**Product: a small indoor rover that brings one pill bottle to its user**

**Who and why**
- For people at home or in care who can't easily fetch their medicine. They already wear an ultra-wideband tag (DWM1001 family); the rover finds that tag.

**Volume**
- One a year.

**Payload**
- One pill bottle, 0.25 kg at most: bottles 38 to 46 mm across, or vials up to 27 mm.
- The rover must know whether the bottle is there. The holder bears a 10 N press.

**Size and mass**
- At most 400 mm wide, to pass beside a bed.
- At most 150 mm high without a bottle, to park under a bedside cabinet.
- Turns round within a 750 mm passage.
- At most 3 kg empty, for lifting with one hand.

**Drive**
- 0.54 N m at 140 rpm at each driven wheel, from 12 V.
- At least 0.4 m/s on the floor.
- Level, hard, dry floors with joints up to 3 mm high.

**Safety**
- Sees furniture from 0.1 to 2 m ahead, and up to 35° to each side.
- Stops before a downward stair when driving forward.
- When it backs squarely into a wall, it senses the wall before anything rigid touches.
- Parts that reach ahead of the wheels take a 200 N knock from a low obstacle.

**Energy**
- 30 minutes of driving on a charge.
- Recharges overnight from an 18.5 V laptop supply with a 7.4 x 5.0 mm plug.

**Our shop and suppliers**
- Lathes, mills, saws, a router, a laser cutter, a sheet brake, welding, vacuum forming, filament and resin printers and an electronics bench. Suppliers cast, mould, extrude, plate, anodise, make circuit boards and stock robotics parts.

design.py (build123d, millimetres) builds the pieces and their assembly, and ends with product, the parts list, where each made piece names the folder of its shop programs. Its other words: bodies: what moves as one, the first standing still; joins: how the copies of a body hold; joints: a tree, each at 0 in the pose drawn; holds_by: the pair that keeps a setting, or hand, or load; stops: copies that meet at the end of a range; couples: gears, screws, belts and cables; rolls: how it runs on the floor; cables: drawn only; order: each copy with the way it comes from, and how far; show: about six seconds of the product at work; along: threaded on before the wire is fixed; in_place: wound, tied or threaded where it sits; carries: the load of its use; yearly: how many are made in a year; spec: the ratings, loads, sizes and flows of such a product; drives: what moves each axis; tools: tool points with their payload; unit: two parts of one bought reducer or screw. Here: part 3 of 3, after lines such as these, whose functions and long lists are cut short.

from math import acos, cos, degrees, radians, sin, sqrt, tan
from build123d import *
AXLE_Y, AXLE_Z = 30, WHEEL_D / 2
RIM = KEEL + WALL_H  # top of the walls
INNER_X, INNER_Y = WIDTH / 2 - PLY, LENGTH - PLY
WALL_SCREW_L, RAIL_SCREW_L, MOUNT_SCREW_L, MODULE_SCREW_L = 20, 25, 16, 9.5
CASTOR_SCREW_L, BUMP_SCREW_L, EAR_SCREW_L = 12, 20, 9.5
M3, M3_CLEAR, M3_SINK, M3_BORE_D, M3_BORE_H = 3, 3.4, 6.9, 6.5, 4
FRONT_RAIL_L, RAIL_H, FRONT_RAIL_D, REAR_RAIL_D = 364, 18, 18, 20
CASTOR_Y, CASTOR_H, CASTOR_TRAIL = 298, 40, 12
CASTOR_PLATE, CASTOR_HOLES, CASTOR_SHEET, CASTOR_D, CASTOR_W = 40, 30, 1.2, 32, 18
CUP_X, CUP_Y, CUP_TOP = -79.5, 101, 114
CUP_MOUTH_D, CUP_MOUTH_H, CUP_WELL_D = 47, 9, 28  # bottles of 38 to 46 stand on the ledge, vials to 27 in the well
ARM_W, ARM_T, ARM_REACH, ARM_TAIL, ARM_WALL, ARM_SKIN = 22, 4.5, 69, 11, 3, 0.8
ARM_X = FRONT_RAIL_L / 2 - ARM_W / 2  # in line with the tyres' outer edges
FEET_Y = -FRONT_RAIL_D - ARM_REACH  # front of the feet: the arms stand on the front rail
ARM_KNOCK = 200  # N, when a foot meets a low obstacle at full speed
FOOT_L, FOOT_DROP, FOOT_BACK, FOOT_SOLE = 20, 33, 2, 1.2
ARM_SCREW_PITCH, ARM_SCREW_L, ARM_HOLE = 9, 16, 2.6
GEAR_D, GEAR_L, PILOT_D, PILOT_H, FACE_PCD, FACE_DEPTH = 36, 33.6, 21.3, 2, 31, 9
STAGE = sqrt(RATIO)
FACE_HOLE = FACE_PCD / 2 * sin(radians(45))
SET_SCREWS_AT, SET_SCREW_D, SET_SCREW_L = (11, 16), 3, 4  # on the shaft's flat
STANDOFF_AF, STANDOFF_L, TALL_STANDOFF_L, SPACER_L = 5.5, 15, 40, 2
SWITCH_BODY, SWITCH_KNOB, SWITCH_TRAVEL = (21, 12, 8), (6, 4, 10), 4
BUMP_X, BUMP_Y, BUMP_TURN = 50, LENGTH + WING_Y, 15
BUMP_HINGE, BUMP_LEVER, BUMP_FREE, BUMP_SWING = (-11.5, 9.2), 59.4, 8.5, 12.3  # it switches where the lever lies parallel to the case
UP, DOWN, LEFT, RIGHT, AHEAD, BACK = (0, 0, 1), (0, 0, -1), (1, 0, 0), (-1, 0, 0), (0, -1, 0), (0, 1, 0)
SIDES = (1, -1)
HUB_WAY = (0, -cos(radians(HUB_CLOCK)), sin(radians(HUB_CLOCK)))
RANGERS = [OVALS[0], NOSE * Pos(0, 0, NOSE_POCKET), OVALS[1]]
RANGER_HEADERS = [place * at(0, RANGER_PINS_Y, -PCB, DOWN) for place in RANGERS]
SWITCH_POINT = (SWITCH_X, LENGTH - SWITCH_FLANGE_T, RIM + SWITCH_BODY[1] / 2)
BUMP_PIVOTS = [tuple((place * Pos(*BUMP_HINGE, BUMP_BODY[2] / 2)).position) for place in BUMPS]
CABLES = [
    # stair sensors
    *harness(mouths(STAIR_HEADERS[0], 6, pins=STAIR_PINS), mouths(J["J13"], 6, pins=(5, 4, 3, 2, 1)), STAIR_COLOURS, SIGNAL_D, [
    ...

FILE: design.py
# ================================================================ Product
def made(folder, material, finish):
    return {"folder": folder, "material": material, "finish": finish}


def bought(name, material, finish, grams, **more):
    return {"bought": name, "material": material, "finish": finish, "grams": grams, **more}


def tapped(start, end):
    return {"male": False, "d": M3, "pitch": 0.5, "from": start, "to": end}


def copies(name, first, last=None):
    """Name-1 to Name-first, or Name-first to Name-last."""
    return [f"{name}-{k}" for k in (range(first, last + 1) if last else range(1, first + 1))]


def put(names, way=UP, travel=70, **more):
    return {"put": [names] if isinstance(names, str) else names, "from": way, "travel": travel, **more}


def way_of(place):
    return tuple(round(v, 4) + 0 for v in Plane(place).z_dir)


def hinge(name, moves, point, axis, on="frame", **more):
    return {"name": name, "type": "hinge", "on": on, "moves": moves, "at": point, "axis": axis, **more}


GEARMOTOR = "planetary gear motor 36GP-555-27-EN, 12 V, 170 rpm, 0.54 N m, 27:1 gearbox, 12 pulse encoder"
WHEEL = "model car wheel 65 x 26, 12 mm hexagon, rubber tyre"
CASTOR_UNIT = "swivel castor, top plate 40 x 40, 32 x 18 nylon wheel, 15 kg"
RANGER = "ultrasonic ranger module HC-SR04, 5 V 15 mA"
BUMP = "lever microswitch Omron D3V-163-1A5, long lever 59.4 mm, 16 A 250 V"
PICO_W = "Raspberry Pi Pico W module with headers, 5 V"
DRIVER_UNIT = "dual motor driver module L298N, 6 to 12 V, 2 x 2 A, paralleled for 4 A, 6 A peak"
CHARGER_UNIT = "charge module DFR0580 for 12 V lead-acid, 18.5 V in, 12 V 8 A and 5 V 5 A out"
SLIDE_SWITCH = "chassis slide switch DPDT, 6 A 30 V"
HOOK_AND_LOOP = "self-adhesive hook-and-loop tape, 25 wide, 2 thick when closed, 4 N/cm2"

NAMES = ("left", "right")
RATED_TORQUE, PEAK_TORQUE, RATED_RPM = 0.54, 2.45, 140  # at the wheel, N m


def drive_parts(k):
    return [f"{name}-{k}" for name in ("Gearhead", "Output shaft", "First stage", "Motor can", "Motor rotor", "Encoder board", "Encoder plug")
            ] + copies("Output bearing", 2 * k - 1, 2 * k)


def ranger_parts(k):
    return [f"Ranger {name}-{k}" for name in ("board", "crystal")
            ] + copies("Ranger transducer", 2 * k - 1, 2 * k) + copies("Ranger mesh", 2 * k - 1, 2 * k)


def driver_parts(k):
    return [f"Motor driver-{k}", f"Driver heat sink-{k}", f"Driver supply terminal-{k}", *copies("Driver motor terminal", 2 * k - 1, 2 * k)]


MAIN_HEADERS = [*copies("Motor header", 2), *copies("Six pin header", 2), *copies("Four pin header", 3),
                *copies("Two pin header", 3), "Eight pin header-1", "Supply header-1"]
MAIN_PLUGS = [*copies("Motor plug", 2), *copies("Six way plug", 2), *copies("Four way plug", 3),
              *copies("Two way plug", 3), "Eight way plug-1", "Supply plug-1"]
RANGER_HOUSINGS = ("Oval housing-1", "Centre housing-1", "Oval housing-2")

product = {
    "name": "Arven medicine delivery rover",
    "yearly": 1,
    "pieces": {
        "Floor": made("floor", "plywood", "maple"),
        "Front wall": made("front_wall", "plywood", "maple"),
        "Rear wall": made("rear_wall", "plywood", "maple"),
        "Left wall": made("left_wall", "plywood", "maple"),
        "Right wall": made("right_wall", "plywood", "maple"),
        "Bulkhead": made("bulkhead", "plywood", "maple"),
        "Divider": made("divider", "plywood", "maple"),
        "Front rail": made("front_rail", "beech", "beech"),
        "Rear rail": made("rear_rail", "pine", "pine"),
        "Castor mount": made("castor_mount", "plywood", "maple"),
        "Cup post": made("cup_post", "beech", "beech"),
        "Left pad": made("left_pad", "plywood", "maple"),
        "Right pad": made("right_pad", "plywood", "maple"),
        "Cup": made("cup", "PLA", "#f9a42c plastic"),
        "Platen": made("platen", "PLA", "#f9a42c plastic"),
        "Switch hood": made("switch_hood", "PLA", "black plastic"),
        "Oval housing": made("oval_housing", "PLA", "black plastic"),
        "Centre housing": made("centre_housing", "resin", "frosted clear"),
        "Sensor arm": made("sensor_arm", "resin", "frosted clear"),
        "Hub": made("hub", "aluminium 6061-T6", "matt black"),
        "Main board": made("main_board", "FR4", "#4b2468 plastic"),
        "Jack board": made("jack_board", "FR4", "#4b2468 plastic"),

        "Gearhead": bought(GEARMOTOR, "steel and zinc", "steel", 135, threads=[
            tapped((i * FACE_HOLE, j * FACE_HOLE, 0), (i * FACE_HOLE, j * FACE_HOLE, -FACE_DEPTH)) for i in SIDES for j in SIDES]),
        "Output bearing": bought(GEARMOTOR, "bearing steel 100Cr6", "steel", 4),
        "Output shaft": bought(GEARMOTOR, "steel C45", "steel", 27),
        "First stage": bought(GEARMOTOR, "steel C45", "steel", 16),
        "Motor can": bought(GEARMOTOR, "zinc steel", "zinc steel", 130),
        "Motor rotor": bought(GEARMOTOR, "steel and copper", "dark grey steel", 80),
        "Encoder board": bought(GEARMOTOR, "FR4", "#1f7a45 plastic", 3),
        "Encoder plug": bought(GEARMOTOR, "pa66", "white plastic", 1),
        "Can tie": bought("black nylon cable tie, 4.8 wide, 220 N", "pa66", "black plastic", 1.4),
        "Sleeve tie": bought("black nylon cable tie, 4.8 wide, 220 N", "pa66", "black plastic", 1.4),
        "Wheel rim": bought(WHEEL, "ABS", "#26282c plastic", 10),
        "Tyre": bought(WHEEL, "rubber", "black rubber", 25),
        "Castor plate": bought(CASTOR_UNIT, "zinc steel", "zinc steel", 19),
        "Castor fork": bought(CASTOR_UNIT, "zinc steel", "zinc steel", 19),
        "Castor wheel": bought(CASTOR_UNIT, "PA6", "black plastic", 12),
        "Bump switch": bought(BUMP, "pbt", "black plastic", 6),
        "Bump lever": bought(BUMP, "stainless steel 304", "stainless steel", 1),
        "Ranger board": bought(RANGER, "FR4", "#173a7a plastic", 3.5),
        "Ranger transducer": bought(RANGER, "aluminium", "aluminium", 2),
        "Ranger mesh": bought(RANGER, "steel", "black paint", 0.1),
        "Ranger crystal": bought(RANGER, "steel", "steel", 0.5),
        "Stair sensor": bought("infrared distance module SEN0427 (VL6180X), 5 V 20 mA", "FR4", "black plastic", 1.2),
        "Force sensor": bought("force-sensing resistor GD03, 10 N, self-adhesive", "PET", "light grey plastic", 0.3),
        "Pico W": bought(PICO_W, "FR4", "#1f8a55 plastic", 3),
        "Pico radio can": bought(PICO_W, "steel", "steel", 0.4),
        "Pico USB socket": bought(PICO_W, "steel", "steel", 0.3),
        "Pico pin strip": bought(PICO_W, "pbt and brass", "black plastic", 1.1),
        "Pico socket": bought("female header strip 1x20, 2.54 mm, 8.5 high", "pbt and brass", "black plastic", 1.3),
        "Motor driver": bought(DRIVER_UNIT, "FR4", "black plastic", 16),
        "Driver heat sink": bought(DRIVER_UNIT, "aluminium", "matt black", 8),
        "Driver motor terminal": bought(DRIVER_UNIT, "pa66", "#62c24a plastic", 1.8),
        "Driver supply terminal": bought(DRIVER_UNIT, "pa66", "#62c24a plastic", 2.6),
        "Charge module": bought(CHARGER_UNIT, "FR4", "black plastic", 35),
        "Charger heat sink": bought(CHARGER_UNIT, "aluminium", "matt black", 7),
        "Charger terminal": bought(CHARGER_UNIT, "pa66", "#62c24a plastic", 1.8),
        "Radio board": bought("ultra-wideband radio module DWM1001-DEV, 5 V 0.2 A", "FR4", "#2c5a3c plastic", 14),
        "Battery": bought("sealed lead-acid battery 12 V 1.3 Ah, 97 x 43 x 52", "ABS and lead", "black plastic", 570),
        "Hook tape": bought(HOOK_AND_LOOP, "pa66", "black plastic", 0.5),
        "Loop tape": bought(HOOK_AND_LOOP, "pa66", "black plastic", 0.5),
        "Minus receptacle": bought("insulated push-on receptacle 4.8 mm", "PVC and brass", "#5a1530 plastic", 0.8),
        "Plus receptacle": bought("insulated push-on receptacle 4.8 mm", "PVC and brass", "#d9d4e4 plastic", 0.8),
        "Fuse holder": bought("in-line holder for a MINI blade fuse, with screw foot, 32 V 20 A", "pa66 and brass", "black plastic", 5),
        "Battery fuse": bought("MINI blade fuse 5 A 32 V", "pa66 and zinc", "#c8a070 plastic", 0.6),
        "Charging jack": bought("DC barrel socket PJ-096H 7.4 x 5.0, upright, 24 V 8 A", "pbt and brass", "#3a3428 plastic", 3),
        "Power switch": bought(SLIDE_SWITCH, "steel", "blackened steel", 4),
        "Power slider": bought(SLIDE_SWITCH, "pa66", "black plastic", 0.6),
        "Supply header": bought("keyed header JST B4P-VH, 3.96 mm, 10 A a pin", "pa66 and brass", "black plastic", 1.1),
        "Supply plug": bought("keyed latching crimp plug JST VHR-4N, 3.96 mm, 10 A a pin", "pa66 and brass", "black plastic", 1.6),
        **{f"{name} header": bought(f"male header strip {size}, 2.54 mm, 3 A a pin", "pbt and brass", "black plastic", grams) for name, size, grams in (
            ("Motor", "2x7, keyed by a pulled pin", 0.9), ("Six pin", "1x6", 0.4), ("Four pin", "1x4", 0.25), ("Ranger", "1x4", 0.25),
            ("Two pin", "1x2", 0.12), ("Eight pin", "2x4", 0.5), ("Ten pin", "2x5", 0.6))},
        **{f"{name} plug": bought(f"crimp plug {size}, 2.54 mm pitch, 3 A a pin", "pbt and brass", "black plastic", grams) for name, size, grams in (
            ("Motor", "2x7, keyed by a blanked cavity", 2), ("Six way", "1x6", 0.9), ("Four way", "1x4", 0.6),
            ("Two way", "1x2", 0.3), ("One way", "1x1", 0.15), ("Eight way", "2x4", 1.2), ("Ten way", "2x5", 1.5))},

        **{f"{name} screw": {"bought": f"WOOD 2x{WALL_SCREW_L}", "finish": "blackened steel"}
           for name in ("Front", "Rear", "Left", "Right", "Partition")},
        **{f"{name} screw": {"bought": f"WOOD 3x{RAIL_SCREW_L}"} for name in ("Post", "Rail")},
        **{f"{name} screw": {"bought": f"WOOD 3x{MOUNT_SCREW_L}"} for name in ("Mount", "Hood")},
        "Arm screw": {"bought": f"TAPPING 2.2x{ARM_SCREW_L}"},
        "Module screw": {"bought": f"TAPPING 2.9x{MODULE_SCREW_L}"},
        "Ear screw": {"bought": f"TAPPING 2.2x{EAR_SCREW_L}"},
        "Castor screw": {"bought": f"ISO10642 M3x{CASTOR_SCREW_L}"},
        "Castor nut": {"bought": "ISO10511 M3"},
        **{f"{name} nut": {"bought": "ISO4032 M3"} for name in ("Radio", "Bump")},
        "Motor washer": {"bought": "ISO7089 M3"},
        "Wheel washer": {"bought": "ISO7089 M4"},
        # The next seven have a nylon locking patch (DIN 267-28), which their names leave out
        "Bump screw": {"bought": f"ISO10642 M3x{BUMP_SCREW_L}"},
        "Radio screw": {"bought": "ISO10642 M3x16"},
        "Motor screw": {"bought": "ISO7045 M3x16"},
        "Standoff screw": {"bought": "ISO7045 M3x10"},
        "Board screw": {"bought": "ISO7045 M3x10", "finish": "blackened steel"},
        "Wheel screw": {"bought": "ISO7045 M4x12"},
        "Set screw": {"bought": f"ISO4026 M3x{SET_SCREW_L}", "finish": "blackened steel"},
        "Nail": bought("nail 1.4 x 25, flat head 3.2, steel", "mild steel wire", "bright steel", 0.3),
        "Spacer": bought("round spacer M3 x 2, bore 3.2, outside 6, nylon", "pa6", "white plastic", 0.05),
        "Standoff": bought("hexagon standoff M3 x 15, female-female, aluminium", "aluminium", "aluminium", 0.8, threads=[
            tapped((0, 0, 0), (0, 0, STANDOFF_L))]),
        "Tall standoff": bought("hexagon standoff M3 x 40, female-female, aluminium", "aluminium", "aluminium", 2.2, threads=[
            tapped((0, 0, 0), (0, 0, 12)), tapped((0, 0, TALL_STANDOFF_L), (0, 0, TALL_STANDOFF_L - 12))]),
    },
    "bodies": {
        "frame": ["Floor-1"],
        **{f"{side} wheel": [f"Output shaft-{k}", f"Hub-{k}", f"Wheel rim-{k}", f"Tyre-{k}", f"Wheel washer-{k}", f"Wheel screw-{k}",
                             *copies("Set screw", 2 * k - 1, 2 * k)] for k, side in enumerate(NAMES, 1)},
        **{f"{side} first stage": [f"First stage-{k}"] for k, side in enumerate(NAMES, 1)},
        **{f"{side} rotor": [f"Motor rotor-{k}"] for k, side in enumerate(NAMES, 1)},
        **{f"{side} lever": [f"Bump lever-{k}"] for k, side in enumerate(NAMES, 1)},
        "castor fork": ["Castor fork-1"],
        "castor wheel": ["Castor wheel-1"],
        "slider": ["Power slider-1"],
    },
    "joins": [
        *[[name, "Floor-1", "glue"] for name in ("Front wall-1", "Rear wall-1", "Left wall-1", "Right wall-1",
                                                 "Bulkhead-1", "Bulkhead-2", "Divider-1", "Cup post-1")],
        *[[end, side, "glue"] for end in ("Front wall-1", "Rear wall-1") for side in ("Left wall-1", "Right wall-1")],
        ["Front rail-1", "Front wall-1", "glue"], ["Castor mount-1", "Rear rail-1", "glue"],
        ["Left pad-1", "Front rail-1", "glue"], ["Right pad-1", "Front rail-1", "glue"],
        ["Oval housing-1", "Left pad-1", "glue"], ["Oval housing-2", "Right pad-1", "glue"], ["Centre housing-1", "Front rail-1", "glue"],
        *[[f"Ranger transducer-{2 * k - i}", housing, "glue"] for k, housing in enumerate(RANGER_HOUSINGS, 1) for i in (0, 1)],
        *[[name, f"Sensor arm-{k}", "glue"] for k in (1, 2) for name in (f"Stair sensor-{k}", "Front rail-1")],
        ["Cup-1", "Cup post-1", "glue"], ["Force sensor-1", "Cup-1", "glue"], ["Platen-1", "Force sensor-1", "glue"],
        *[[f"{half} tape-{k}", other, "glue"] for k in (1, 2) for half, other in (("Hook", "Floor-1"), ("Loop", "Battery-1"))],
        *[[f"{tie} tie-{k}", other, "tie"] for tie in ("Can", "Sleeve") for k in (1, 2) for other in (f"Motor can-{k}", "Floor-1")],
        *[[name, "Main board-1", "solder"] for name in (*MAIN_HEADERS, *copies("Pico socket", 2))],
        ["Charging jack-1", "Jack board-1", "solder"], ["Ten pin header-1", "Radio board-1", "solder"],
        *[[f"Ranger header-{k}", f"Ranger board-{k}", "solder"] for k in (1, 2, 3)],
        *[[f"Pico pin strip-{k}", f"Pico socket-{k}", "press"] for k in (1, 2)],
        *[[plug, header, "press"] for plug, header in zip(MAIN_PLUGS, MAIN_HEADERS)],
        *[[f"Four way plug-{k + 3}", f"Ranger header-{k}", "press"] for k in (1, 2, 3)],
        *[[f"Four way plug-{k + 6}", f"Motor driver-{k}", "press"] for k in (1, 2)],
        *[[plug, f"Stair sensor-{k}", "press"] for k in (1, 2) for plug in (f"Four way plug-{k + 8}", f"One way plug-{k}")],
        ["Ten way plug-1", "Ten pin header-1", "press"],
        ["Minus receptacle-1", "Battery-1", "press"], ["Plus receptacle-1", "Battery-1", "press"], ["Battery fuse-1", "Fuse holder-1", "press"],
    ],
    "joints": [
        *[hinge(f"{side} {part}", f"{side} {part}", (s * INNER_X, AXLE_Y, AXLE_Z), LEFT)
          for s, side in zip(SIDES, NAMES) for part in ("wheel", "first stage", "rotor")],
        hinge("castor swivel", "castor fork", (0, CASTOR_Y, CASTOR_H), UP),
        hinge("castor wheel", "castor wheel", (0, CASTOR_Y + CASTOR_TRAIL, CASTOR_D / 2), LEFT, on="castor fork"),
        *[hinge(f"{side} lever", f"{side} lever", BUMP_PIVOTS[k - 1], (0, 0, -s),
                range=[0, BUMP_SWING], holds_by=[f"Bump switch-{k}", f"Bump lever-{k}"]) for k, (s, side) in enumerate(zip(SIDES, NAMES), 1)],
        {"name": "power", "type": "slide", "on": "frame", "moves": "slider", "at": SWITCH_POINT, "axis": RIGHT,
         "range": [0, SWITCH_TRAVEL], "holds_by": ["Power switch-1", "Power slider-1"]},
    ],
    "stops": [{"joint": "power", "at": end, "between": ["Power slider-1", "Power switch-1"]} for end in (0, SWITCH_TRAVEL)],
    "couples": [
        *[{"follows": f"{side} first stage", "drive": f"{side} wheel", "ratio": STAGE,
           "between": [f"First stage-{k}", f"Output shaft-{k}"], "unit": True} for k, side in enumerate(NAMES, 1)],
        *[{"follows": f"{side} rotor", "drive": f"{side} first stage", "ratio": STAGE,
           "between": [f"Motor rotor-{k}", f"First stage-{k}"], "unit": True} for k, side in enumerate(NAMES, 1)],
    ],
    # These are the gearmotor's own ratings. The main board's 2.5 A limit holds it to 0.9 N m, three times what the tyre grips
    "drives": [{"joint": f"{side} wheel", "by": [f"Motor can-{k}", f"Motor rotor-{k}"], "rated": RATED_TORQUE, "peak": PEAK_TORQUE,
                "speed": RATED_RPM * 6, "brake": False} for k, side in enumerate(NAMES, 1)],
    "tools": [{"on": "Platen-1", "at": (CUP_X, CUP_Y, CUP_TOP - CUP_MOUTH_H), "payload_kg": 0.25}],  # a full pill bottle
    "carries": [{"on": [name], "newtons": 10} for name in ("Cup-1", "Platen-1")],
    "rolls": {"along": AHEAD, "wheels": [["left wheel", "Tyre-1"], ["right wheel", "Tyre-2"], ["castor wheel", "Castor wheel-1"]]},
    # Supply rails:
    #   18.5 V from a laptop supply: the jack board limits it to 0.24 A, so the charge module gives the battery 0.35 A at most (0.27 C).
    #   battery, 12 V 1.3 Ah: through its 5 A blade fuse to the charge module, which stays on it to charge; pull that fuse for storage.
    #   12 V, 3 A at rated torque and 5 A at most: charge module (8 A), switch pole 1 (6 A), J4 (10 A), F1 (3.15 A slow), J1 and J2, the
    #   drivers. The switch cuts the drives. This rail is the battery's own voltage, and the ATmega reads it on the board through R13 and R14.
    #   Each driver's jumper stays on and feeds its logic regulator from this rail, so the third pole of its supply terminal takes no wire.
    #   5 V, 0.7 A: charge module, switch pole 2, J4, F2 (1.1 A, resettable); it feeds the ATmega, the encoders and
    #   all sensors, and the Pico through a diode. Each rail has its own return. Supply wires are 20 AWG.
    #   3.3 V, 20 mA from the Pico for the bus translator; -5 V, 1 mA from the LT1054 for the force sensor.
    # Loads and inputs:
    #   left motor: yellow and white to the front driver, run from J1; right motor: to the rear driver, run from J2.
    #   Each driver's two channels are linked at inputs and outputs, for 4 A. A shunt in its return and a comparator on its enable line
    #   hold it to 2.5 A at a start, a reversal or a jam, within the 3 A pins; the Pico stops a wheel that gives no counts for 0.5 s.
    #   encoders: four leads each to J1 and J2, counted by the Pico. Rangers: ribbons to J15, J16, J17. Stair sensors: five wires to J13, J14.
    #   bump switches: J11, J12, closing to ground. Force sensor: J10. Radio board: J8, to pins 3 to 12 of its Raspberry Pi header.
    #   There is no brake, fan or stop button.
    "cables": CABLES,
    "order": [
        put("Floor-1"),
        put("Right wall-1", RIGHT, 20), put(copies("Right screw", 4), RIGHT, 25),
        {"group": "radio", "steps": [put("Radio board-1"), put("Ten pin header-1", LEFT, 10)]},
        put(copies("Radio screw", 2), RIGHT, 20), put(copies("Spacer", 9, 10), LEFT, 10), put("@radio", LEFT, 10), put(copies("Radio nut", 2), LEFT, 10),
        put("Left wall-1", LEFT, 20), put(copies("Left screw", 3), LEFT, 25),
        {"group": "switch", "steps": [put("Switch hood-1"), put(["Power switch-1", "Power slider-1"], BACK, 15), put("Ear screw-1", BACK, 15)]},
        {"group": "rear", "steps": [put("Rear wall-1"), put("Rear rail-1", BACK, 20), put(copies("Rail screw", 4), AHEAD, 25),
                                    put("@switch", UP, 25), put(copies("Hood screw", 2), AHEAD, 20)]},
        put("@rear", BACK, 25), put(copies("Rear screw", 5), BACK, 25),
        put("Front wall-1", AHEAD, 20), put(copies("Front screw", 3), AHEAD, 25),
        put([*copies("Bulkhead", 2), "Divider-1"]), put(copies("Partition screw", 6), DOWN, 25),
        put([*copies("Standoff", 10), *copies("Tall standoff", 2), "Cup post-1"]), put([*copies("Standoff screw", 12), "Post screw-1"], DOWN, 25),
        put("Front rail-1", AHEAD, 20), put(copies("Nail", 2), AHEAD, 30),
        *[step for k, out in enumerate((LEFT, RIGHT), 1) for step in (
            put(drive_parts(k)), put(copies("Motor washer", 2 * k - 1, 2 * k), out, 10), put(copies("Motor screw", 2 * k - 1, 2 * k), out, 20),
            {"put": [f"Can tie-{k}", f"Sleeve tie-{k}"], "in_place": "tied"},
            put(f"Hub-{k}", out, 25), put(copies("Set screw", 2 * k - 1, 2 * k), HUB_WAY, 10),
            put([f"Wheel rim-{k}", f"Tyre-{k}"], out, 30), put(f"Wheel washer-{k}", out, 15), put(f"Wheel screw-{k}", out, 25))],
        {"group": "castor", "steps": [
            put("Castor mount-1"), put(["Castor plate-1", "Castor fork-1", "Castor wheel-1"], DOWN, 20),
            put(copies("Castor screw", 4), UP, 20), put(copies("Castor nut", 4), DOWN, 40),
            put(copies("Bump screw", 4), UP, 25), *[put([f"Bump switch-{k}", f"Bump lever-{k}"], DOWN, 20) for k in (1, 2)],
            put(copies("Bump nut", 4), DOWN, 20)]},
        put("@castor", DOWN, 50), put(copies("Mount screw", 2), DOWN, 40),
        put(copies("Spacer", 8)), put(driver_parts(1)), put(driver_parts(2)), put("Fuse holder-1"), put(copies("Module screw", 9)),
        {"group": "main board", "steps": [
            put("Main board-1"), put([*MAIN_HEADERS, *copies("Pico socket", 2)], UP, 15),
            put(["Pico W-1", "Pico radio can-1", "Pico USB socket-1", *copies("Pico pin strip", 2)], UP, 15)]},
        put("@main board"),
        put(["Charge module-1", "Charger heat sink-1", *copies("Charger terminal", 4)]),
        {"group": "jack board", "steps": [put("Jack board-1"), put("Charging jack-1", UP, 15)]},
        put("@jack board"), put(copies("Board screw", 12)),
        put(["Left pad-1", "Right pad-1"], UP, 15),
        *[step for k, (housing, place) in enumerate(zip(RANGER_HOUSINGS, RANGERS), 1) for step in (
            {"group": f"ranger {k}", "steps": [put(ranger_parts(k)), put(f"Ranger header-{k}", way_of(RANGER_HEADERS[k - 1]), 10),
                                               put(housing, way_of(place), 25), put(f"Four way plug-{k + 3}", way_of(RANGER_HEADERS[k - 1]), 10)]},
            put(f"@ranger {k}", UP if k != 2 else AHEAD, 40))],
        *[step for k in (1, 2) for step in (
            {"group": f"stair sensor {k}", "steps": [put(f"Stair sensor-{k}"), put([f"Four way plug-{k + 8}", f"One way plug-{k}"], UP, 15)]},
            put(f"Sensor arm-{k}", AHEAD, 20), put(copies("Arm screw", 2 * k - 1, 2 * k), UP, 20),
            {"put": [f"@stair sensor {k}"], "path": [(0, 0, 2), (0, -25, 0)]})],
        put([*MAIN_PLUGS, *copies("Four way plug", 7, 8)], UP, 40), put("Ten way plug-1", LEFT, 10),
        put("Cup-1", UP, 20), put("Force sensor-1", UP, 40), put("Platen-1", UP, 20),
        *[put([f"Hook tape-{k}", f"Loop tape-{k}"]) for k in (1, 2)],
        put("Battery-1"), put(["Minus receptacle-1", "Plus receptacle-1"], AHEAD, 15), put("Battery fuse-1"),
    ],
    "show": [
        {"move": {"roll": 350}, "seconds": 2},
        {"move": {"castor swivel": 180}, "seconds": 0.8},
        {"move": {"roll": 0}, "seconds": 2},
        {"move": {"left lever": BUMP_SWING, "right lever": BUMP_SWING}, "seconds": 0.4},
        {"move": {"left lever": 0, "right lever": 0, "castor swivel": 0}, "seconds": 0.8},
        {"move": {"power": SWITCH_TRAVEL}, "seconds": 0.3},
    ],
    "spec": {
        "size": [FRONT_RAIL_L, round(-FEET_Y + BUMP_PIVOTS[0][1] + BUMP_LEVER * sin(radians(BUMP_TURN + BUMP_FREE))), CUP_TOP],
        "grams": 2645,
        "volts": 12,
        "loads": [*[{"joint": f"{side} wheel", "newton_metres": RATED_TORQUE} for side in NAMES],
                  {"on": "Sensor arm-1", "newtons": ARM_KNOCK, "way": BACK, "at": (ARM_X + (ARM_W - ARM_WALL) / 2, FEET_Y, RIM - FOOT_DROP + 3)}],
    },
}
